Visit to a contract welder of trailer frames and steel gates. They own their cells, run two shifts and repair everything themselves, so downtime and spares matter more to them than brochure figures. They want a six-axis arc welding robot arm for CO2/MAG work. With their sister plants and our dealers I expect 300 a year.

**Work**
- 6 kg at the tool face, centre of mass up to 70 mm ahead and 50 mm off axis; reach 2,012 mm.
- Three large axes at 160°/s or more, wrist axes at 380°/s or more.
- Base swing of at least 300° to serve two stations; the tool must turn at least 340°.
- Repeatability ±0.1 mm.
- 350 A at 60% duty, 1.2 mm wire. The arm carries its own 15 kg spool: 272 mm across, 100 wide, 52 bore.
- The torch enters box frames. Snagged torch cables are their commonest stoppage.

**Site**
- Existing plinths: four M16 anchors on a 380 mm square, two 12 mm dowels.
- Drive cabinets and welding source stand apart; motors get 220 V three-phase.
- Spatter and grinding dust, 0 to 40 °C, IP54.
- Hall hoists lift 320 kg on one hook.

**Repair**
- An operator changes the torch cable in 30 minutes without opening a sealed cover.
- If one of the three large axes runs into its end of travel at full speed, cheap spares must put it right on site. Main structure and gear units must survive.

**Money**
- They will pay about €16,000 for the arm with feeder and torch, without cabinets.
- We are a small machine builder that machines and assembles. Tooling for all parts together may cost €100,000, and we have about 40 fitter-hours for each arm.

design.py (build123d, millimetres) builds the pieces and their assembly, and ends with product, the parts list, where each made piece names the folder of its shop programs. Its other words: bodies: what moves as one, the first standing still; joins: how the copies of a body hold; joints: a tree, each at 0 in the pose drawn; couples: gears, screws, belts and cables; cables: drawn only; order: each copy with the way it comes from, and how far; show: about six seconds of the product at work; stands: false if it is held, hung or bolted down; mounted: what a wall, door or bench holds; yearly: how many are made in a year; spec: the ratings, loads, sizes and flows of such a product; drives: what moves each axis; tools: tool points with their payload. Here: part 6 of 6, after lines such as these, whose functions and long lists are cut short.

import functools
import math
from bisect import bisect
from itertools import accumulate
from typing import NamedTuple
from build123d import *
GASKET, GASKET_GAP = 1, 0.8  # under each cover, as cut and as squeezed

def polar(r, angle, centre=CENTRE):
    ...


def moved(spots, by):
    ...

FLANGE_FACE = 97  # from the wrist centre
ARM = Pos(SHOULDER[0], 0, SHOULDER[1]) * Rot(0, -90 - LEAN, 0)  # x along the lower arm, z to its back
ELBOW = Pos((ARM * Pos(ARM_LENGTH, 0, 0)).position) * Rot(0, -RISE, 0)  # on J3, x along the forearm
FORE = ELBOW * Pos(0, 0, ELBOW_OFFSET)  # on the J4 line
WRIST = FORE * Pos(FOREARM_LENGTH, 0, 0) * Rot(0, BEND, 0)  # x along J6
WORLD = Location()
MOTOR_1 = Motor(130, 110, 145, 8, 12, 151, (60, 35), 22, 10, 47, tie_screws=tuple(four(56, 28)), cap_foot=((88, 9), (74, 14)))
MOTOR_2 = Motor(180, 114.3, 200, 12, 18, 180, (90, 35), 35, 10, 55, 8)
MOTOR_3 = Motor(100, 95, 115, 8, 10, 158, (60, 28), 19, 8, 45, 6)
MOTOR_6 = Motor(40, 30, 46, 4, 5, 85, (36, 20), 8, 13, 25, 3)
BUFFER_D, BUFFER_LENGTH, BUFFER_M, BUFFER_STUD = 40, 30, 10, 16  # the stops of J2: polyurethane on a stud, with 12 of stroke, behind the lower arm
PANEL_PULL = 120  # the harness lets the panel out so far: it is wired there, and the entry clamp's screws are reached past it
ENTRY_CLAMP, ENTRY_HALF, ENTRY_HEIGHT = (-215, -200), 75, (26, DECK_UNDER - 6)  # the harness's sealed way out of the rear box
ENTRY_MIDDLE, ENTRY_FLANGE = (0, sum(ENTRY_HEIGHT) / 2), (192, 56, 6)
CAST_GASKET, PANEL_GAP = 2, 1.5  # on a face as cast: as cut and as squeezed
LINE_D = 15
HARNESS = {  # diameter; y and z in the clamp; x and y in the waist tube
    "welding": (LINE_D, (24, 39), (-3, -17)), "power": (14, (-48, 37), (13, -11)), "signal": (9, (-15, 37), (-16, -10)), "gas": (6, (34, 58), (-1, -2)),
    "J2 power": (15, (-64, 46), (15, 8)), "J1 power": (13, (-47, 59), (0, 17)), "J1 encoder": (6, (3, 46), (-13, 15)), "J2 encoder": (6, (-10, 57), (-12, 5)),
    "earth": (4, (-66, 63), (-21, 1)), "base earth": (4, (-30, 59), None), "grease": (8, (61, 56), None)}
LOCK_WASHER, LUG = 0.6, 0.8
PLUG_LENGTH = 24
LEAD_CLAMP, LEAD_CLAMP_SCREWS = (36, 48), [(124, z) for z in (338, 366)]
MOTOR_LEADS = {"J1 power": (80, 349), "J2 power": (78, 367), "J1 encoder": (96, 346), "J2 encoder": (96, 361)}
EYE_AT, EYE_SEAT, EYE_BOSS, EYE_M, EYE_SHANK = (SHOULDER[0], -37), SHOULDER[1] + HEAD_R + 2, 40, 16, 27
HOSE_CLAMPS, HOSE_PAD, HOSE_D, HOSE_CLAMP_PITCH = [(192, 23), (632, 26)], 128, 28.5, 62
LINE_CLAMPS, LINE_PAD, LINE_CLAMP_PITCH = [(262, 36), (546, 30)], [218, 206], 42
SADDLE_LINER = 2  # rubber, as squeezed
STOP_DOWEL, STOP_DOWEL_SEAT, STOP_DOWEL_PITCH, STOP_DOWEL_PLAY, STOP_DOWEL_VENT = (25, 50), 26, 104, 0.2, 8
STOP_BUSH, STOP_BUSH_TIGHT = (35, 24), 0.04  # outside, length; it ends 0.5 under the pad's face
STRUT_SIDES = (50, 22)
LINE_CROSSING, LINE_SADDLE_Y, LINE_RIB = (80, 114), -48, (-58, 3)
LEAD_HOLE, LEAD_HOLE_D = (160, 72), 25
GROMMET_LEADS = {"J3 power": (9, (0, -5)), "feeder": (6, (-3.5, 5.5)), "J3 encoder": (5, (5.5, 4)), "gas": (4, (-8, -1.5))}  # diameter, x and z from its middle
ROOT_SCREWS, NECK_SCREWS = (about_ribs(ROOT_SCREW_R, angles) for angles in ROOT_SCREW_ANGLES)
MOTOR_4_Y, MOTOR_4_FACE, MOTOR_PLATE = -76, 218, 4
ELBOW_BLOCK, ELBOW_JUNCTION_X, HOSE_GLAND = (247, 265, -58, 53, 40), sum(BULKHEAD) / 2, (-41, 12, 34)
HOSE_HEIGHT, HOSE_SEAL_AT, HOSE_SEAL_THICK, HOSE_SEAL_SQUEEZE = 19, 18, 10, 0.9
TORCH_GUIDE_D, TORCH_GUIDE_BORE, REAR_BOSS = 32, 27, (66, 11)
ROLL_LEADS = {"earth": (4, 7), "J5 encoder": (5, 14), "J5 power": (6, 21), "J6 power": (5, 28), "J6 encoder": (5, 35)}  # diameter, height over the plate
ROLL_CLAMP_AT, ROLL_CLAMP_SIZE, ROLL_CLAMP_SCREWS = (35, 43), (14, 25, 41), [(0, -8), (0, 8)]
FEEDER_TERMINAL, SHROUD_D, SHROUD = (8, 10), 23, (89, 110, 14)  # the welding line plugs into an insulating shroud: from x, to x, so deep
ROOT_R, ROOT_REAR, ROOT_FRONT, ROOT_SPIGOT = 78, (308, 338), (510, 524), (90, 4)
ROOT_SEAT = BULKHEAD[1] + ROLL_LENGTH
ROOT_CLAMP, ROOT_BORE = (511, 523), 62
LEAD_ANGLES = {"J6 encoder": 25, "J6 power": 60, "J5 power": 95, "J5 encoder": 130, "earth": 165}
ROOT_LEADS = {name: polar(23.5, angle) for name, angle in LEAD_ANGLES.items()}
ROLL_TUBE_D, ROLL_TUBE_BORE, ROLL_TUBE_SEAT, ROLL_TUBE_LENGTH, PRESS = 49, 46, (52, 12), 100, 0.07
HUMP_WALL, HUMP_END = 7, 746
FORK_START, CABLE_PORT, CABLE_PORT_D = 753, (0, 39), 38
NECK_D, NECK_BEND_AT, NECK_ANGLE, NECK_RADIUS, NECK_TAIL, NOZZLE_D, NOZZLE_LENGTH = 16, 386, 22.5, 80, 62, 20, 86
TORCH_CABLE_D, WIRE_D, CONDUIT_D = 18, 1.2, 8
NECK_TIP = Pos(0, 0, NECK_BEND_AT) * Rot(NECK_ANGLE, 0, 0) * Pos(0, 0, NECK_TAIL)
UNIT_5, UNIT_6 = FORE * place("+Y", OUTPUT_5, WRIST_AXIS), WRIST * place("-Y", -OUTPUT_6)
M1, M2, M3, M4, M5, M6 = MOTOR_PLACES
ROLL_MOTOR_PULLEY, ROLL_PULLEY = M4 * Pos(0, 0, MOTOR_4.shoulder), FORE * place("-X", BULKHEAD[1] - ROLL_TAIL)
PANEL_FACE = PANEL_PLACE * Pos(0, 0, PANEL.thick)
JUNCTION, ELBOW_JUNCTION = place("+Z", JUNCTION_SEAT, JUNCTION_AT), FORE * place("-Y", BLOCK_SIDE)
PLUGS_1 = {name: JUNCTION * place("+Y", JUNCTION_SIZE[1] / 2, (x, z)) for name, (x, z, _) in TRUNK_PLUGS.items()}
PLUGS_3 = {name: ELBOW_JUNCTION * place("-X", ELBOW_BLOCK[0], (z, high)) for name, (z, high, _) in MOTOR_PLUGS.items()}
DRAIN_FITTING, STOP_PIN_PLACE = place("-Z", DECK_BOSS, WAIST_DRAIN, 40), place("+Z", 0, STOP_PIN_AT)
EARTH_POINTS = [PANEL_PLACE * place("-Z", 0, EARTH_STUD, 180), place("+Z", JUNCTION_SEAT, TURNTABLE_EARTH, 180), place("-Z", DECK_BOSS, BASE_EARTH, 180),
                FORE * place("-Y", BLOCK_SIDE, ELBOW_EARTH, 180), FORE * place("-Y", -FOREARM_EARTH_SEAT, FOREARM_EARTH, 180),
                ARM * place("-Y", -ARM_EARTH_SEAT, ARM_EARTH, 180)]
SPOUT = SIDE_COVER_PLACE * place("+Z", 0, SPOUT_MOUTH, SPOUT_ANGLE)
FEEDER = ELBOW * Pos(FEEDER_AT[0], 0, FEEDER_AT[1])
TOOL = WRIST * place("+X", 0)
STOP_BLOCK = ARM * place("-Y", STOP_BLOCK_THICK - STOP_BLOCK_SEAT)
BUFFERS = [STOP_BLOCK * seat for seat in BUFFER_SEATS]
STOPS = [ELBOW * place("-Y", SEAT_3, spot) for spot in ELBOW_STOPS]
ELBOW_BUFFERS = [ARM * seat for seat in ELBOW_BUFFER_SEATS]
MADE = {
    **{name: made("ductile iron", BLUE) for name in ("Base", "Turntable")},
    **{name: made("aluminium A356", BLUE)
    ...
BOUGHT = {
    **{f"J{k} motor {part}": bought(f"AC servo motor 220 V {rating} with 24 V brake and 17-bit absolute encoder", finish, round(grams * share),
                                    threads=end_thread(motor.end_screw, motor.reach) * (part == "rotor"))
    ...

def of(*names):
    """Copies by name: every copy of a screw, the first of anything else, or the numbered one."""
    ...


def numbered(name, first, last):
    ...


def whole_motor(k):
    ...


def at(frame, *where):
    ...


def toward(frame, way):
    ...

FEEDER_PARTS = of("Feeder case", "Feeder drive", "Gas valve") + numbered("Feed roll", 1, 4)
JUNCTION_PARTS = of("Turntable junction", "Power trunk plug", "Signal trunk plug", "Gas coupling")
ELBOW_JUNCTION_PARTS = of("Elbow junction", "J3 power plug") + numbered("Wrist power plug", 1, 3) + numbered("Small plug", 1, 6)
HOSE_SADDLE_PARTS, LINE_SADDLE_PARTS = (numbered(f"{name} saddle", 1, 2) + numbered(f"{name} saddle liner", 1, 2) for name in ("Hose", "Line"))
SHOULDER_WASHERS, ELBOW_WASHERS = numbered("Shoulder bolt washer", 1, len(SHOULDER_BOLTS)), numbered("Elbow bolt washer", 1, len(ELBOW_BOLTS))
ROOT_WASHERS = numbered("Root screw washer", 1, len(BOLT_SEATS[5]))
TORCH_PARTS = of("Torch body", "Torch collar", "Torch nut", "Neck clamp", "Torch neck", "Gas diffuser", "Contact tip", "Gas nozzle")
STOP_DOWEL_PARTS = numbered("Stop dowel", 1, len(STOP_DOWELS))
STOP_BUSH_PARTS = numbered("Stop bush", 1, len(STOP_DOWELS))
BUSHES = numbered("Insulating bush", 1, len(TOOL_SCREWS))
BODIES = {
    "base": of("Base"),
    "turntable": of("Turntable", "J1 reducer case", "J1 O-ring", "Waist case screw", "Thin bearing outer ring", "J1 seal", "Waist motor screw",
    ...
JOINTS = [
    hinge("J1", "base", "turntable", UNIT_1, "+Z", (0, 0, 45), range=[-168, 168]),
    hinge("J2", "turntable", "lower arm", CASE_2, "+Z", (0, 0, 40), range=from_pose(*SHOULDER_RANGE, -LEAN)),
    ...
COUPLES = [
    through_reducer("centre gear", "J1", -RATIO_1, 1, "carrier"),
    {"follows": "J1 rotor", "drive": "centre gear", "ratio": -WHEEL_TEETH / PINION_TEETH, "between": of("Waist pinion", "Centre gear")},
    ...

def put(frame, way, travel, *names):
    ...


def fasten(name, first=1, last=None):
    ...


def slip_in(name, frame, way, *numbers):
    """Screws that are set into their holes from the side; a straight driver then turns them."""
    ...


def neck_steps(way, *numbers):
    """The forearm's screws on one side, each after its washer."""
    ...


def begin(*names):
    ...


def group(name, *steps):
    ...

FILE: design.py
def reducer(k, *parts):
    return [f"J{k} reducer {part}" for part in parts]


def laid_on(name):
    """A closed belt is laid over its pulleys, and an O-ring rolled into its groove; both stand as wound."""
    return {"put": of(name), "in_place": "wound"}


def washer_steps(seat, washer_copy, screw, k):
    return [put(seat, "+Z", 5, washer_copy), fasten(screw, k, k)]


def pulley_steps(seat, pulley_copy, *washer):
    return [put(seat, "+Z", 15, pulley_copy), *washer_steps(seat, *washer)]


def stop_steps(k):
    return [put(STOPS[k - 1], "+Z", 15, f"Elbow stop post-{k}"), fasten("Stop screw", k, k)]


def buffer_steps(k):
    return [put(ELBOW_BUFFERS[k - 1], "+Z", 10, f"Elbow buffer-{k}"), fasten("Elbow buffer screw", 2 * k - 1, 2 * k)]


def earth_steps(k):
    return [*(put(EARTH_POINTS[k - 1], "+Z", 10, f"{name}-{k}") for name in ("Earth lock washer", "Earth lug")), fasten("Earth screw", k, k)]


ORDER = [
    group("centre gear", begin("Centre gear"), put(WORLD, "+Z", 15, "Thin bearing inner ring", "Thin bearing outer ring")),
    group("waist reducer", begin(*reducer(1, "case", "carrier", "input")), laid_on("J1 O-ring"), put(WORLD, "+Z", 10, "@centre gear"),
          fasten("Centre gear screw")),
    group("waist", begin("Turntable"), put(WORLD, "+Z", EYE_SHANK + 2, "Lifting eye"), put(WORLD, "-Z", 85, "J1 seal"),
          put(WORLD, "-Z", 75, "@waist reducer"), fasten("Waist case screw")),
    group("pedestal", begin("Base"), put(WORLD, "+Z", 20, "Carrier dowel-1"), put(WORLD, "+Z", 90, "@waist"), fasten("Waist bolt"),
          put(WORLD, "-Z", 240, "Waist tube"), fasten("Waist tube screw"), put(WORLD, "-Z", 240, "Waist harness guide"), fasten("Guide screw"),
          put(WORLD, "-Z", 15, "Drain fitting"), *earth_steps(3),
          *({"put": of(name), "path": [[-30, 0, 0], [0, 0, 30], [-90, 0, 0]]} for name in ("Entry gasket", "Entry harness clamp")), fasten("Harness clamp screw"),
          put(WORLD, "-Z", 15, "Floor cover"), fasten("Floor cover screw")),
    {"put": ["@pedestal"]},
    group("waist motor", begin(*whole_motor(1)), put(M1, "+Z", 40, "Waist pinion"), fasten("Pinion set screw")),
    put(WORLD, "+Z", 60, "@waist motor"), fasten("Waist motor screw"),
    group("stop pin", begin("Waist stop pin"), put(WORLD, "-Z", 40, "Waist stop sleeve")), put(WORLD, "+Z", 90, "@stop pin"), fasten("Stop pin screw"),
    fasten("Grease plug", 3, 4), fasten("Grease plug", 5, 5),
    put(JUNCTION, "+Z", 20, *JUNCTION_PARTS), fasten("Junction screw"), *earth_steps(2),
    put(WORLD, "-Y", 50, "J2 seal"),
    group("shoulder reducer", begin(*reducer(2, "case", "carrier")), laid_on("J2 O-ring"), put(WORLD, "-Y", 15, "Carrier dowel-2")),
    put(WORLD, "-Y", 40, "@shoulder reducer"), fasten("Shoulder case screw"),
    group("shoulder motor", begin(*whole_motor(2)), put(M2, "+Z", 50, "J2 reducer input"), fasten("Shoulder input screw")),
    put(WORLD, "+Y", 90, "@shoulder motor"), fasten("Shoulder motor screw"), put(WORLD, "+Y", 10, "Motor lead clamp"), fasten("Lead clamp screw"),
    group("stop block", begin("Shoulder stop block"), put(STOP_BLOCK, "+Z", STOP_DOWEL_SEAT + 2, *STOP_DOWEL_PARTS),
          *(put(seat, "+Z", BUFFER_STUD + 2, f"Buffer-{k}") for k, seat in enumerate(BUFFERS, 1))),
    group("lower arm", begin("Lower arm"), put(ARM, "+Y", STOP_BUSH[1] + 2, *STOP_BUSH_PARTS), put(STOP_BLOCK, "-Z", 30, "@stop block"), fasten("Stop block screw")),
    put(WORLD, "-Y", 50, "@lower arm"), put(WORLD, "-Y", 5, *SHOULDER_WASHERS), fasten("Shoulder bolt"), *earth_steps(6),
    *buffer_steps(1), *buffer_steps(2),
    group("elbow reducer", begin(*reducer(3, "case", "carrier")), laid_on("J3 O-ring"), put(ELBOW, "-Y", 15, "Carrier dowel-3")),
    group("elbow motor", begin(*whole_motor(3)), put(M3, "+Z", 40, "J3 reducer input"), fasten("Elbow input screw")),
    group("roll motor", begin(*whole_motor(4)), put(M4, "+Z", 30, "Roll motor plate"), fasten("Roll motor screw"),
          *pulley_steps(ROLL_MOTOR_PULLEY, "Roll motor pulley", "Roll motor washer", "Roll shaft screw", 1)),
    group("elbow", begin("Elbow housing"), put(ELBOW, "-Y", 40, "J3 seal"), put(ELBOW, "-Y", 35, "@elbow reducer"), fasten("Elbow case screw"),
          put(ELBOW, "+Y", 75, "@elbow motor"), fasten("Elbow motor screw"),
          *stop_steps(1), *stop_steps(2), fasten("Grease plug", 6, 6), put(ELBOW, "+Y", 15, "Lead grommet"),
          put(ELBOW, "+Z", 20, "Line saddle-3", "Line saddle liner-3"), fasten("Saddle screw", 9),
          put(FORE, "-Y", 10, *ELBOW_JUNCTION_PARTS), fasten("Elbow junction screw"), *earth_steps(4)),
    put(WORLD, "+Y", 50, "@elbow"), put(WORLD, "-Y", 5, *ELBOW_WASHERS), fasten("Elbow bolt"), fasten("Grease plug", 1, 2),
    group("cap", begin("Wrist cap"), put(TOOL, "-Z", 20, "Flange seal")),
    group("flange", begin("Tool flange"), put(TOOL, "-Z", 20, "Flange bearing inner ring", "Flange bearing outer ring"), put(TOOL, "-Z", 10, "Mitre wheel"),
          fasten("Mitre wheel screw")),
    group("wrist", begin("Wrist body"), put(TOOL, "+Z", 70, "Mitre wheel seal"), put(TOOL, "+Z", 70, "@flange"), put(TOOL, "+Z", 35, "@cap"),
          fasten("Wrist cap screw"), fasten("Wrist grease plug", 1, 1), fasten("Wrist grease plug", 2),
          put(TOOL, "-Z", 80, "Wrist cable liner")),
    group("twist reducer", begin("Bearing carrier"), put(UNIT_6, "+Z", 35, *reducer(6, "case", "output", "input")), fasten("Twist reducer screw"),
          put(UNIT_6, "-Z", 10, "Mitre shim"), put(UNIT_6, "-Z", 10, "Mitre pinion"), fasten("Mitre pinion screw")),
    group("bend motor", begin(*whole_motor(5)), put(M5, "+Z", 30, "Bend motor plate"), fasten("Bend motor screw"),
          *pulley_steps(M5, "Bend pulley-1", "Wrist pulley washer-1", "Wrist shaft screw", 1)),
    group("twist motor", begin(*whole_motor(6)), put(M6, "+Z", 30, "Twist motor plate"), fasten("Twist motor screw"),
          *pulley_steps(M6, "Twist motor pulley", "Twist motor washer", "Wrist shaft screw", 3)),
    group("forearm", begin("Forearm"), put(FORE, "+X", 15, "Fork grommet"), put(TOOL, "+Z", 130, "@wrist"),
          put(FORE, "+Y", 50, *reducer(5, "case", "output", "input")), fasten("Bend reducer screw"), fasten("Bend output screw"),
          put(FORE, "-Y", 60, "Sealing cap"), put(FORE, "-Y", 55, "@twist reducer"), fasten("Carrier screw"),
          put(FORE, "-Y", 45, "Wrist bearing inner ring", "Wrist bearing outer ring"),
          put(UNIT_5, "+Z", 15, "Bend pulley-2"), put(UNIT_6, "+Z", 15, "Twist pulley"), *earth_steps(5),
          put(FORE, "+Y", 125, "@bend motor"), laid_on("Bend belt"), *washer_steps(UNIT_5, "Wrist pulley washer-2", "Wrist shaft screw", 2),
          fasten("Bend plate screw"),
          put(FORE, "-Y", 120, "@twist motor"), laid_on("Twist belt"), *washer_steps(UNIT_6, "Wrist pulley washer-3", "Wrist shaft screw", 4),
          fasten("Twist plate screw")),
    group("root", begin("Forearm root"), put(FORE, "-X", 35, "Roll tube"), put(FORE, "-X", 25, "Root dowel-1"),
          put(FORE, "+X", 20, "Root harness clamp", "Root dowel-2"), put(FORE, "-X", 110, *reducer(4, "case", "output", "input")),
          put(FORE, "+X", 5, *ROOT_WASHERS[:len(ROOT_SCREWS)]), fasten("Root screw"), put(FORE, "+X", 15, "@forearm"),
          *neck_steps("+Y", 1, 2, 7, 8), *neck_steps("-Y", 3, 4, 5, 6)),
    put(FORE, "+X", 95, "@root"), fasten("Roll reducer screw"), put(FORE, "-X", 120, "Roll pulley"),
    put(FORE, "-X", 120, "@roll motor"), laid_on("Roll belt"), put(FORE, "-X", 120, "Roll pulley ring"), fasten("Roll pulley screw"), fasten("Roll plate screw"),
    put(FORE, "-X", 100, "Roll tube bush"), {"put": of("Torch cable guide"), "in_place": "threaded"}, put(FORE, "-X", 90, "Roll lead clamp"),
    fasten("Roll clamp screw"),
    put(ARM, "-Y", 100, *HOSE_SADDLE_PARTS), put(ARM, "-Y", 20, *LINE_SADDLE_PARTS), fasten("Saddle screw", 1, 8),
    group("panel", begin("Connector panel"), put(PANEL_FACE, "+Z", 20, "Power socket", "Signal socket"), fasten("Socket screw"),
          put(PANEL_FACE, "+Z", 30, "Welding socket", "Gas port", "Drain port"),
          put(PANEL_FACE, "-Z", 25, "Socket nut", "Small lock nut-1", "Small lock nut-2"), *earth_steps(1)),
    group("hatch", begin("Battery hatch"), put(PANEL_FACE, "-Z", 5, "Battery pack", *numbered("Board spacer", 1, 4)), fasten("Battery screw"),
          put(PANEL_FACE, "-Z", 5, "Battery board"), fasten("Board screw")),
    put(WORLD, "-X", 10, "Panel gasket"), put(WORLD, "-X", PANEL_PULL, "@panel"), fasten("Panel screw"),
    put(WORLD, "-X", 10, "Hatch gasket"), put(WORLD, "-X", 35, "@hatch"), fasten("Hatch screw"),
    put(FORE, "-Y", 30, "Forearm gasket-1", "Root gasket-1", "Side cover gasket"), put(FORE, "+Y", 30, "Forearm gasket-2", "Root gasket-2"),
    put(FORE, "-X", 60, "Rear cover gasket"),
    put(FORE, "-Y", 30, "Near forearm cover"), fasten("Forearm cover screw", 1, 11), put(FORE, "+Y", 30, "Far forearm cover"),
    fasten("Forearm cover screw", 12),
    put(FORE, "-Y", 10, "Root plate-1"), fasten("Root plate screw", 1, 4), put(FORE, "+Y", 10, "Root plate-2"), fasten("Root plate screw", 5),
    group("side cover", begin("Elbow side cover"), put(FORE, "+Y", 45, "Hose seal")),
    put(FORE, "-Y", 45, "@side cover"), fasten("Side cover screw"),
    put(FORE, "-X", 60, "Elbow rear cover"), fasten("Rear cover screw"), fasten("Blanking screw"), put(FORE, "-X", 15, "Torch guide seal"),
    put(FORE, "-Y", 10, *numbered("Blanking plug", 1, 2)),
    put(WORLD, "+Z", 20, "Tub cover"), fasten("Tub cover screw"),
    group("guard", begin("Guard plate"), put(WORLD, "-Y", 15, "Welding line gland", "Spare gland"), put(WORLD, "+Y", 12, "Gland nut", "Small lock nut-3")),
    put(WORLD, "-Y", 20, "@guard"), fasten("Guard screw"),
    group("spool holder", begin("Spool bracket"), put(WORLD, "+Z", 20, "Conduit coupling"), put(WORLD, "-Z", 12, "Coupling nut"),
          put(WORLD, "+Y", 140, "Spool spindle", "Spool hub"), fasten("Spindle screw")),
    put(WORLD, "+Z", 20, "@spool holder"), fasten("Spool bracket screw"), put(WORLD, "+Y", 120, "Wire spool"), put(WORLD, "+Y", 20, "Spool nut"),
    put(WORLD, "+Y", 130, "Spool guard"), fasten("Spool guard screw"),
    put(ELBOW, "-X", 20, "Near feeder bracket", "Far feeder bracket"), fasten("Feeder bracket screw"),
    group("feeder", begin(*FEEDER_PARTS), put(FEEDER, "-Z", 20, "Feeder tray"), fasten("Tray screw", 1, 3), fasten("Tray screw", 4)),
    put(FEEDER, "+Z", 20, "@feeder"), slip_in("Feeder screw", FEEDER, "-X", 1, 2, 3, 4),
    put(TOOL, "+Z", 10, "Tool dowel"), put(TOOL, "+Z", 15, "Torch insulator"), put(TOOL, "+Z", 15, "Torch bracket"), put(TOOL, "+Z", 20, *BUSHES),
    fasten("Tool screw"), put(TOOL, "+Z", 125, *TORCH_PARTS), fasten("Clamp screw"),
]
PRESSED = [("J1 seal", "Turntable"), ("J2 seal", "Turntable"), ("J3 seal", "Elbow housing"), ("Flange seal", "Wrist cap"), ("Mitre wheel seal", "Wrist body"),
           ("Sealing cap", "Wrist body"),
           ("Thin bearing inner ring", "Centre gear"), ("Wrist bearing inner ring", "Bearing carrier"), ("Torch guide seal", "Elbow rear cover"),
           ("Roll tube bush", "Roll tube"),
           ("Roll tube", "Forearm root"), ("Blanking plug-1", "Elbow rear cover"), ("Blanking plug-2", "Elbow rear cover"),
           ("Waist stop sleeve", "Waist stop pin"), ("Root harness clamp", "Forearm root"), ("Wrist cable liner", "Mitre wheel"),
           ("Carrier dowel-1", "Base"), ("Carrier dowel-2", "J2 reducer carrier"), ("Carrier dowel-3", "J3 reducer carrier"),
           ("Root dowel-1", "Forearm root"), ("Root dowel-2", "Forearm root"), *((dowel, "Shoulder stop block") for dowel in STOP_DOWEL_PARTS),
           *((bush, "Lower arm") for bush in STOP_BUSH_PARTS)]
SNAPPED = [("Lead grommet", "Elbow housing"), ("Fork grommet", "Forearm")]
JOINS = [*([*of(a, b), "press"] for a, b in PRESSED), *([*of(a, b), "snap"] for a, b in SNAPPED), [*of("Torch body", "Torch bracket"), "clamp"],
         [*of("Torch cable guide", "Root harness clamp"), "clamp"],
         [*of("Hose seal", "Elbow side cover"), "glue"], [*of("Tool dowel", "Tool flange"), "glue"]]


def cable(d, finish, first, last, *legs):
    """legs are (body, frame, point, ...); it leaves the way first in its first frame, arrives the way last in its last, and runs in arcs between.
    A point in a clamp names its way."""
    bodies, spots, held = zip(*((body, Vector(at(frame, *spot[:3])), spot[3:] and toward(frame, spot[3])) for body, frame, *spots in legs for spot in spots))
    ways = [way or ((b - a) * (c - b).length ** 2 + (c - b) * (b - a).length ** 2).normalized() for a, b, c, way in zip(spots, spots[1:], spots[2:], held[1:])]
    ways = [toward(legs[0][1], first), *ways, toward(legs[-1][1], last)]
    return {"d": d, "finish": finish, "through": [[body, list(spot), list(way)] for body, spot, way in zip(bodies, spots, ways)]}


# Between its terminal and the entry clamp each cable and hose lies in a service loop, 210 to 340 long, so that the panel comes out wired
SERVICE_LOOPS = {
    "welding": [(-285.5, 29, 116), (-252, 40, 121), (-235, 63, 121), (-230, 89, 111), (-242, 114, 82), (-259, 114, 60), (-276, 91, 37), (-273, 56, 29),
        (-255, 33, 33)],
    "power": [(-293.5, -79, 101), (-255, -66, 106), (-229, -39, 114), (-224, -1, 112), (-250, 29, 95), (-273, 27, 70), (-278, 0, 40), (-257, -36, 32)],
    "signal": [(-293.5, -36, 102), (-261, -18, 114), (-250, 17, 124), (-237, 47, 94), (-253, 45, 58), (-259, 11, 38)],
    "gas": [(-291.5, 29, 80), (-268, 51, 94), (-276, 78, 100), (-271, 107, 78), (-254, 81, 50), (-248, 53, 55)],
    "J2 power": [(-293.5, -98, 107), (-255, -88, 118), (-234, -68, 132), (-223, -32, 136), (-232, -1, 126), (-257, 14, 102), (-280, 0, 76), (-281, -30, 56),
        (-259, -55, 46)],
    "J1 power": [(-293.5, -84, 115), (-262, -72, 120), (-249, -38, 130), (-262, -3, 130), (-280, 17, 108), (-287, 12, 70), (-276, -15, 49), (-262, -33, 48)],
    "J1 encoder": [(-293.5, -22, 94), (-268, -6, 108), (-261, 32, 108), (-232, 56, 96), (-231, 55, 62), (-244, 19, 45)],
    "J2 encoder": [(-293.5, -36, 114), (-265, -50, 99), (-250, -71, 86), (-225, -94, 105), (-226, -56, 124), (-247, -33, 117), (-258, -14, 83)],
    "earth": [(-293.5, -98, 63), (-247, -115, 80), (-236, -120, 88), (-222, -98, 122), (-244, -78, 110), (-255, -73, 84)],
    "base earth": [(-293.5, -84, 60), (-256, -99, 55), (-234, -112, 62), (-218, -106, 91), (-234, -68, 104), (-248, -46, 87)],
    "grease": [(-291.5, 29, 56), (-263, 46, 48), (-263, 85, 48), (-275, 106, 67), (-280, 116, 94), (-270, 90, 128), (-262, 60, 107), (-255, 59, 73)],
}


def from_panel(name):
    """Round the service loop and through the entry clamp."""
    return [*SERVICE_LOOPS[name], (ENTRY_CLAMP[0] - PANEL_GAP - ENTRY_FLANGE[2], *HARNESS[name][1], "+X"), (ENTRY_CLAMP[1] + 2, *HARNESS[name][1])]


def at_waist(name):
    return [(*HARNESS[name][2], z) for z in (104, 122)]


def at_upright(name):
    x, z = MOTOR_LEADS[name]
    return [(x, y, z) for y in (LEAD_CLAMP[0] - 2, LEAD_CLAMP[1] + 2)]


ROLL_LOOPS = {
    "earth": [(207, 18, 36), (179, 58, 20), (129, 61, 12), (102, 28, 17), (122, -15, 20), (173, -19, 5)],
    "J5 encoder": [(202, 11, 38), (176, 55, 24), (131, 61, 18), (102, 31, 24), (125, -12, 25), (170, -20, 13)],
    "J5 power": [(196, 7, 36), (183, 40, 22), (142, 58, 11), (110, 29, 23), (136, -4, 33), (178, -8, 25)],
    "J6 power": [(188, 3, 38), (174, 39, 27), (136, 57, 21), (108, 34, 34), (150, 2, 34), (178, 11, 21)],
    "J6 encoder": [(186, 7, 45), (173, 49, 29), (151, 60, 29), (120, 28, 19), (152, 22, -7), (168, 25, -5)],
}


def through_roll(name):
    """The legs from the clamp on the J4 motor's plate, round the loop and along the roll tube, to the far side of the root's clamp."""
    clamp = [(MOTOR_4_FACE - ROLL_LEADS[name][1], MOTOR_4_Y + ROLL_CLAMP_AT[0] + side * ROLL_CLAMP_SIZE[0] / 2, ROLL_CLAMP_AT[1], "+Y") for side in (-1, 1)]
    tube = [(x, *polar((TORCH_GUIDE_D + ROLL_TUBE_BORE) / 4, LEAD_ANGLES[name]), "+X") for x in (ROOT_SEAT - ROLL_TUBE_LENGTH, ROOT_REAR[1])]
    root = [(x, *ROOT_LEADS[name], "+X") for x in (ROOT_CLAMP[0] - 2, ROOT_CLAMP[1] + 2)]
    return ("elbow", FORE, *clamp, *ROLL_LOOPS[name], tube[0]), ("forearm", FORE, tube[1], *root)


def at_grommet(name):
    x, z = moved([GROMMET_LEADS[name][1]], LEAD_HOLE)[0]
    return [(x, y, z) for y in (STRUT_SIDES[1] - 11, STRUT_SIDES[1] + 3)]


def in_saddle(spot, pad, d):
    return [(spot[0] + x, -pad - SADDLE_LINER - d / 2, spot[1]) for x in (-10, 10)]


# Supply, all from the cabinets, where it is fused, through the sockets in the base; the stop buttons there open the drives' contactors and drop the brakes:
#   220 V three-phase from six servo drives, rated 12, 18, 9, 2.6, 1.6 and 1 A, with peaks of three times that. In the power socket J2 has the 70 A poles
#     and 4 mm2, J1 the 40 A poles and 2.5 mm2, J3 two 16 A poles a phase and 1.5 mm2, J4 to J6 a 16 A pole a phase and 0.5 mm2: 21 poles, and 7 for earth
#   24 V 4 A for the six brakes, on two cores of each motor's power lead, and 24 V 4 A for the wire feeder and its gas valve: 15 poles of the signal socket
#   5 V 1 A and RS-485 for the six encoders, 3.6 V from the battery board while the cabinet is off; the torch's collision switch shares their trunk
#   350 A at 60% duty for the arc, in 70 mm2 with 125 C insulation from the welding socket, back through the work; shielding gas at 2 bar
# J1 and J2 have leads of their own. Two trunks go to the turntable's junction, and their cores go on in the grey hose to the elbow's, where the leads of
# J3 to J6 and the feeder plug in. Each power lead has an earth core; panel, base, turntable, lower arm, elbow and forearm have earth screws of their own.
POWER, SIGNAL, GAS, EARTH = "black rubber", "#2c2c2e plastic", "#3a3a3a plastic", "#7fae2e plastic"
LUG_MOUTH = (16, 0, LOCK_WASHER + 2.9)
PLUG_END = (0, 0, PLUG_LENGTH)
CABLES = [
    # Welding line
    cable(LINE_D, POWER, "+X", "-X",
          ("base", WORLD, *from_panel("welding"), (-119, 19, 22), (-59, -5, 19), (-14, -14, 49), (-4, -16, 74), *at_waist("welding")),
          ("turntable", WORLD, (-1, -16, 234), (-1, -52, 265), (-9, -85, 274), (-72, -178, 273), (-72, -205, 272), (-72, -250, 272), (-67, -281, 272),
           (-8, -333, 272), (62, -308, 290), (118, -239, 333)), ("lower arm", WORLD, (150, -226, 463), (138, -226, 566), (111, -227, 657)),
          ("lower arm", ARM, *in_saddle(LINE_CLAMPS[0], LINE_PAD[0], LINE_D), (400, -223, 35), *in_saddle(LINE_CLAMPS[1], LINE_PAD[1], LINE_D),
           (673, -249, 10)), ("elbow", ELBOW, (36, -236, 48), (50, -186, 104), *((LINE_CROSSING[0], LINE_SADDLE_Y + y, LINE_CROSSING[1], "+Y") for y in (-10, 10))),
          ("elbow", FEEDER, (SHROUD[1] + 8, *FEEDER_TERMINAL, "-X"), (SHROUD[1] - SHROUD[2], *FEEDER_TERMINAL))),
    # Power trunk
    cable(HARNESS["power"][0], POWER, "+X", "-Z",
          ("base", WORLD, *from_panel("power"), (-132, -40, 23), (-58, -44, 18), (-2, -23, 42), (11, -13, 71), *at_waist("power")),
          ("turntable", WORLD, (15, -20, 241), (16, -41, 258), (13, -65, 266)), ("turntable", PLUGS_1["power"], PLUG_END)),
    # Signal trunk
    cable(HARNESS["signal"][0], SIGNAL, "+X", "-Z",
          ("base", WORLD, *from_panel("signal"), (-127, -10, 55), (-37, -6, 42), (-24, -7, 52), *at_waist("signal")),
          ("turntable", WORLD, (-16, -10, 227), (-14, -22, 239), (-6, -80, 247)), ("turntable", PLUGS_1["signal"], PLUG_END)),
    # Gas hose
    cable(HARNESS["gas"][0], GAS, "+X", "-Z",
          ("base", WORLD, *from_panel("gas"), (-136, 35, 50), (-71, 8, 44), (-19, 3, 40), (-1, -2, 79), *at_waist("gas")),
          ("turntable", WORLD, (-6, 0, 227), (11, -15, 273), (26, -47, 276), (17, -86, 255)), ("turntable", PLUGS_1["gas"], PLUG_END)),
    # J2 power and brake
    cable(HARNESS["J2 power"][0], POWER, "+X", "-X",
          ("base", WORLD, *from_panel("J2 power"), (-124, -40, 37), (-23, -19, 21), (3, -6, 40), (16, 5, 77), *at_waist("J2 power")),
          ("turntable", WORLD, (16, 2, 236), (25, -18, 263), (52, -35, 333), (74, 7, 365), *at_upright("J2 power"), (68, 113, 402), (32, 134, 423),
           (15, 142, 440), (3, 159, 482)), ("turntable", M2, MOTOR_2.power_plug)),
    # J1 power and brake
    cable(HARNESS["J1 power"][0], POWER, "+X", "-Y",
          ("base", WORLD, *from_panel("J1 power"), (-124, -19, 46), (-80, 5, 32), (-14, 17, 50), (-1, 16, 78), *at_waist("J1 power")),
          ("turntable", WORLD, (2, 9, 238), (11, 1, 257), (43, -19, 310), (75, 8, 345), *at_upright("J1 power")), ("turntable", M1, MOTOR_1.power_plug_side)),
    # J1 encoder
    cable(HARNESS["J1 encoder"][0], SIGNAL, "+X", "-X",
          ("base", WORLD, *from_panel("J1 encoder"), (-137, 16, 35), (-68, 25, 46), (-31, 14, 49), (-13, 11, 69),
           *at_waist("J1 encoder")),
          ("turntable", WORLD, (-11, 16, 229), (5, 19, 283), (68, -2, 304), (94, 9, 341), *at_upright("J1 encoder"), (102, 100, 374), (77, 112, 384)),
          ("turntable", M1, MOTOR_1.encoder_plug)),

    # J2 encoder
    cable(HARNESS["J2 encoder"][0], SIGNAL, "+X", "-X",
          ("base", WORLD, *from_panel("J2 encoder"), (-136, 0, 42), (-74, 5, 49), (-25, 5, 52), (-11, 4, 79),
           *at_waist("J2 encoder")),
          ("turntable", WORLD, (-12, 5, 228), (-3, -11, 295), (42, -43, 357), (94, -12, 354), *at_upright("J2 encoder"), (96, 90, 371), (65, 118, 427),
           (23, 152, 454), (23, 204, 485), (57, 229, 507)), ("turntable", M2, MOTOR_2.encoder_plug)),
    # Grease drain of J1
    cable(HARNESS["grease"][0], "white plastic", "+X", "+X",
          ("base", WORLD, *from_panel("grease"), (-128, 70, 49), (-62, 88, 53)), ("base", DRAIN_FITTING, (-18, 0, 10))),
    # Battery to board
    cable(3, SIGNAL, "+X", "-X", ("base", WORLD, (-291.3, 85, 108), (-272, 85, 101), (-271, 85, 84), (-292.3, 85, 76))),
    # Board to encoder socket, with a loop that lets the hatch out
    cable(4, SIGNAL, "+X", "-X",
          ("base", WORLD, (-292.3, 85, 48), (-258, 86, 60), (-232, 84, 88), (-224, 58, 125), (-236, 29, 139), (-265, -7, 139), (-293.5, -22, 118))),
    # Earth of the panel
    cable(4, EARTH, "+X", "-X", ("base", EARTH_POINTS[0], LUG_MOUTH),
          ("base", WORLD, (-285, -21, 34), (-273, -40, 36), (-271, -63, 41), (-293.5, -78, 47))),
    # Earth of the base
    cable(4, EARTH, "+X", "-X", ("base", WORLD, *from_panel("base earth"), (-132, -21, 60)),
          ("base", EARTH_POINTS[2], LUG_MOUTH)),
    # Earth of the turntable; the power trunk carries it on to the elbow's junction
    cable(4, EARTH, "+X", "+X",
          ("base", WORLD, *from_panel("earth"), (-134, -46, 55), (-71, -11, 47), (-32, -1, 51), (-16, -1, 74), *at_waist("earth")),
          ("turntable", WORLD, (-22, -1, 228), (-26, -25, 242), (-21, -60, 246), (-16, -98, 252), (-34, -120, 256), (-71, -128, 241), (-77, -143, 211),
           (-50, -152, 201.5))),
    # Earth of the lower arm: its core passes J2 inside the grey hose, and comes out ahead of the first saddle
    cable(4, EARTH, "+X", "-X", ("lower arm", ARM, (80, -154, -2), (111, -142, 12)), ("lower arm", EARTH_POINTS[5], LUG_MOUTH)),
    # Earth of the elbow
    cable(4, EARTH, "-X", "-X", ("elbow", FORE, (247, -128, -26), (228, -128, -25), (197, -128, -41), (226, -128, -64)),
          ("elbow", EARTH_POINTS[3], LUG_MOUTH)),
    # Earth of the forearm
    cable(4, EARTH, "-X", "-X", ("elbow", FORE, (247, -128, 52), (219, -120, 49), (204, -99, 43), (204, -70, 38)), *through_roll("earth"),
          ("forearm", FORE, (557, -31, 17), (574, -44, 31), (599, -65, 52)), ("forearm", EARTH_POINTS[4], LUG_MOUTH)),
    # Grey hose: the cores of both trunks, the gas and an earth core; it bows out from the elbow, which gives J3 its slack
    cable(HOSE_D, "#4a4a47 plastic", "+X", "+X", ("turntable", WORLD, (17, -165, 224), (118, -172, 253), (163, -178, 295)),
          ("lower arm", WORLD, (216, -182, 429), (207, -178, 498), (174, -172, 570)),
          ("lower arm", ARM, *in_saddle(HOSE_CLAMPS[0], HOSE_PAD, HOSE_D), (400, -146, 42), *in_saddle(HOSE_CLAMPS[1], HOSE_PAD, HOSE_D), (747, -182, 6)),
          ("elbow", ELBOW, (57, -193, 20)), ("elbow", SPOUT, (-21, -9, 22), (HOSE_SEAL_AT, 0, HOSE_HEIGHT), (51, 1, 19), (75, -5, 19)),
          ("elbow", ELBOW_JUNCTION, (ELBOW_BLOCK[0] - HOSE_GLAND[1], HOSE_GLAND[0], HOSE_HEIGHT + GASKET_GAP))),
    # Wire conduit, 1,800 long for a span of up to 1,650
    cable(CONDUIT_D, POWER, "+Z", "+X", ("turntable", WORLD, (-312, 288, 685), (-322, 305, 811), (-375, 375, 916), (-473, 480, 984)),
          ("elbow", WORLD, (-688, 480, 1029), (-757, 330, 1065), (-777, 120, 1122), (-732, -70, 1202), (-599, -140, 1287), (-458, -55, 1341)),
          ("elbow", FEEDER, (-193.5, 0, 91))),
    # Welding wire
    cable(WIRE_D, "copper", "+Z", "+Z", ("turntable", WORLD, (-339, 288, 385), (-312, 288, 558))),
    # Torch cable: current, wire, gas and collision switch; it bows between the cheeks, 430 long from the fork's grommet, where a straight wrist needs 402
    cable(TORCH_CABLE_D, POWER, "+X", "+X", ("elbow", FORE, (56.5, 0, 0), (95, 0, 0), (222, 0, 0)),
          ("forearm", FORE, (334, 0, 0), (ROOT_CLAMP[0], 0, 0), (556, 0, 3), (618, 0, 19.5), (680, 0, 36),
           *((x, *CABLE_PORT) for x in (HUMP_END - 3, FORK_START + 3)), (827, 12, 54), (867, 10, 66), (962, -19, 57), (1015, -9, 25)),
          ("wrist", WRIST, (28, 0, 2)), ("flange", WRIST, (108, 0, 0))),
    # J5 power and brake
    cable(ROLL_LEADS["J5 power"][0], POWER, "+Z", "+X", ("elbow", PLUGS_3["J5 power"], PLUG_END),
          ("elbow", FORE, (200, -124, 30), (193, -103, 36), (194, -78, 41)), *through_roll("J5 power"),
          ("forearm", FORE, (568, -5, 36), (595.4, -6, 42))),
    # J5 encoder
    cable(ROLL_LEADS["J5 encoder"][0], SIGNAL, "+Z", "+X", ("elbow", PLUGS_3["J5 encoder"], PLUG_END),
          ("elbow", FORE, (199, -143, 34), (195, -106, 42), (200, -78, 45)), *through_roll("J5 encoder"),
          ("forearm", FORE, (570, -25, 39), (596.8, -29, 47))),
    # J6 power and brake
    cable(ROLL_LEADS["J6 power"][0], POWER, "+Z", "-X", ("elbow", PLUGS_3["J6 power"], PLUG_END),
          ("elbow", FORE, (197, -125, 46), (187, -101, 48), (188, -75, 45)), *through_roll("J6 power"),
          ("forearm", FORE, (565, 14, 22), (610, 11, 35), (639, 6, 53)), ("forearm", M6, MOTOR_6.power_plug)),
    # J6 encoder
    cable(ROLL_LEADS["J6 encoder"][0], SIGNAL, "+Z", "-X", ("elbow", PLUGS_3["J6 encoder"], PLUG_END),
          ("elbow", FORE, (196, -145, 45), (181, -113, 44), (181, -81, 43)), *through_roll("J6 encoder"),
          ("forearm", FORE, (569, 23, 15), (614, 23, 35), (639, 23, 55)), ("forearm", M6, MOTOR_6.encoder_plug)),
    # J4 power and brake
    cable(6, POWER, "+Z", "-X", ("elbow", PLUGS_3["J4 power"], PLUG_END),
          ("elbow", FORE, (194, -124, 20), (182, -109, 30), (163, -85, 36), (139.4, -76, 35))),
    # J4 encoder
    cable(5, SIGNAL, "+Z", "+Y", ("elbow", PLUGS_3["J4 encoder"], PLUG_END),
          ("elbow", FORE, (196, -144, 20), (167, -115, 19), (126, -109, 28), (108, -83, 30))),
    # J3 power and brake
    cable(GROMMET_LEADS["J3 power"][0], POWER, "+Z", "-X", ("elbow", PLUGS_3["J3 power"], PLUG_END),
          ("elbow", ELBOW, (194, -128, 186), (180, -110, 175), (199, -41, 152), (204, -35, 139), (174, -17, 73), *at_grommet("J3 power"), (188, 86, 62),
           (110, 156, 8)), ("elbow", M3, MOTOR_3.power_plug)),
    # J3 encoder
    cable(5, SIGNAL, "+Z", "-X", ("elbow", PLUGS_3["J3 encoder"], PLUG_END),
          ("elbow", ELBOW, (192, -147, 194), (172, -118, 179), (170, -92, 170), (182, -45, 158), (187, -31, 136), (167, -14, 79), *at_grommet("J3 encoder"),
           (150, 109, 56), (98, 181, 10)), ("elbow", M3, MOTOR_3.encoder_plug)),
    # Feeder motor and valve
    cable(6, POWER, "+Z", "-Y", ("elbow", PLUGS_3["feeder"], PLUG_END),
          ("elbow", ELBOW, (188, -144, 211), (171, -125, 196), (164, -104, 175), (168, -53, 158), (176, -35, 142), (161, -11, 83), *at_grommet("feeder"),
           (137, 78, 68), (42, 116, 80), (-36, 123, 133)), ("elbow", FEEDER, (30, 80, 46))),
    # Gas to the feeder
    cable(4, GAS, "+Z", "-Y", ("elbow", PLUGS_3["gas"], PLUG_END),
          ("elbow", ELBOW, (203, -148, 187), (200, -121, 175), (208, -95, 162), (200, -51, 151), (172, -32, 123), (157, -26, 77), *at_grommet("gas"),
           (135, 65, 64), (48, 105, 88), (-11, 116, 135)), ("elbow", FEEDER, (60, 80, 46))),
]
# N m rated and peak, degrees a second: the motor through its gearing at 80% (65 to 75% in strain waves), or the reducer's own rating where that is lower.
# The peaks are the drives' limits. The controller plans each move within the tilting moments that the bearings of J1 and J4 allow, 2,450 and 580 N m;
# in an emergency stop they bear twice that
DRIVES = [(830, 2400, 180), (1070, 2690, 180), (410, 1020, 205), (65, 195, 430), (24, 70, 430), (7, 22, 630)]

product = {
    "name": "Six-axis arc welding robot, 6 kg, 2,012 mm",
    "yearly": 300,
    "pieces": {**{name: {"folder": name.lower().replace(" ", "_"), **piece} for name, piece in MADE.items()}, **BOUGHT},
    "bodies": BODIES,
    "joins": JOINS,
    "joints": JOINTS,
    "couples": COUPLES,
    "drives": [{"joint": f"J{k}", "by": of(f"J{k} motor stator", f"J{k} motor rotor"), "rated": rated, "peak": peak, "speed": speed, "brake": True,
                **({"with": "J5"} if k == 6 else {})}
               for k, (rated, peak, speed) in enumerate(DRIVES, 1)],
    "tools": [{"on": "Tool flange-1", "at": at(TOOL, 0, 0, FLANGE_FACE), "payload_kg": 6}],
    "cables": CABLES,
    "order": ORDER,
    "show": [{"move": {"J1": -45, "J2": 30, "J3": -38, "J4": -25, "J5": 28, "J6": -100}, "seconds": 1.4},
             {"move": {"J1": -20, "J2": 36, "J3": -44, "J4": -10, "J5": 30, "J6": -40, "spool": 40}, "seconds": 1.1, "steady": True},
             {"move": {"J1": 5, "J2": 36, "J3": -44, "J4": 10, "J5": 30, "J6": 30, "spool": 80}, "seconds": 1.1, "steady": True},
             {"move": {"J1": 35, "J2": 46, "J3": -30, "J4": 45, "J5": 15, "J6": 110, "spool": 120}, "seconds": 1.2, "steady": True},
             {"move": {"J1": 0, "J2": 0, "J3": 0, "J4": 0, "J5": 0, "J6": 0}, "seconds": 1.4}],
    "stands": False,
    "mounted": of("Base"),
    "spec": {"grams": 285000, "volts": 220, "ip": 54,
             "flows": [{"of": "shielding gas", "bar": 0.2, "in": at(TOOL, 0, 0, 112), "out": at(TOOL * NECK_TIP, 0, 5.5, NOZZLE_LENGTH - 3), "bore": 1.5}]},
}
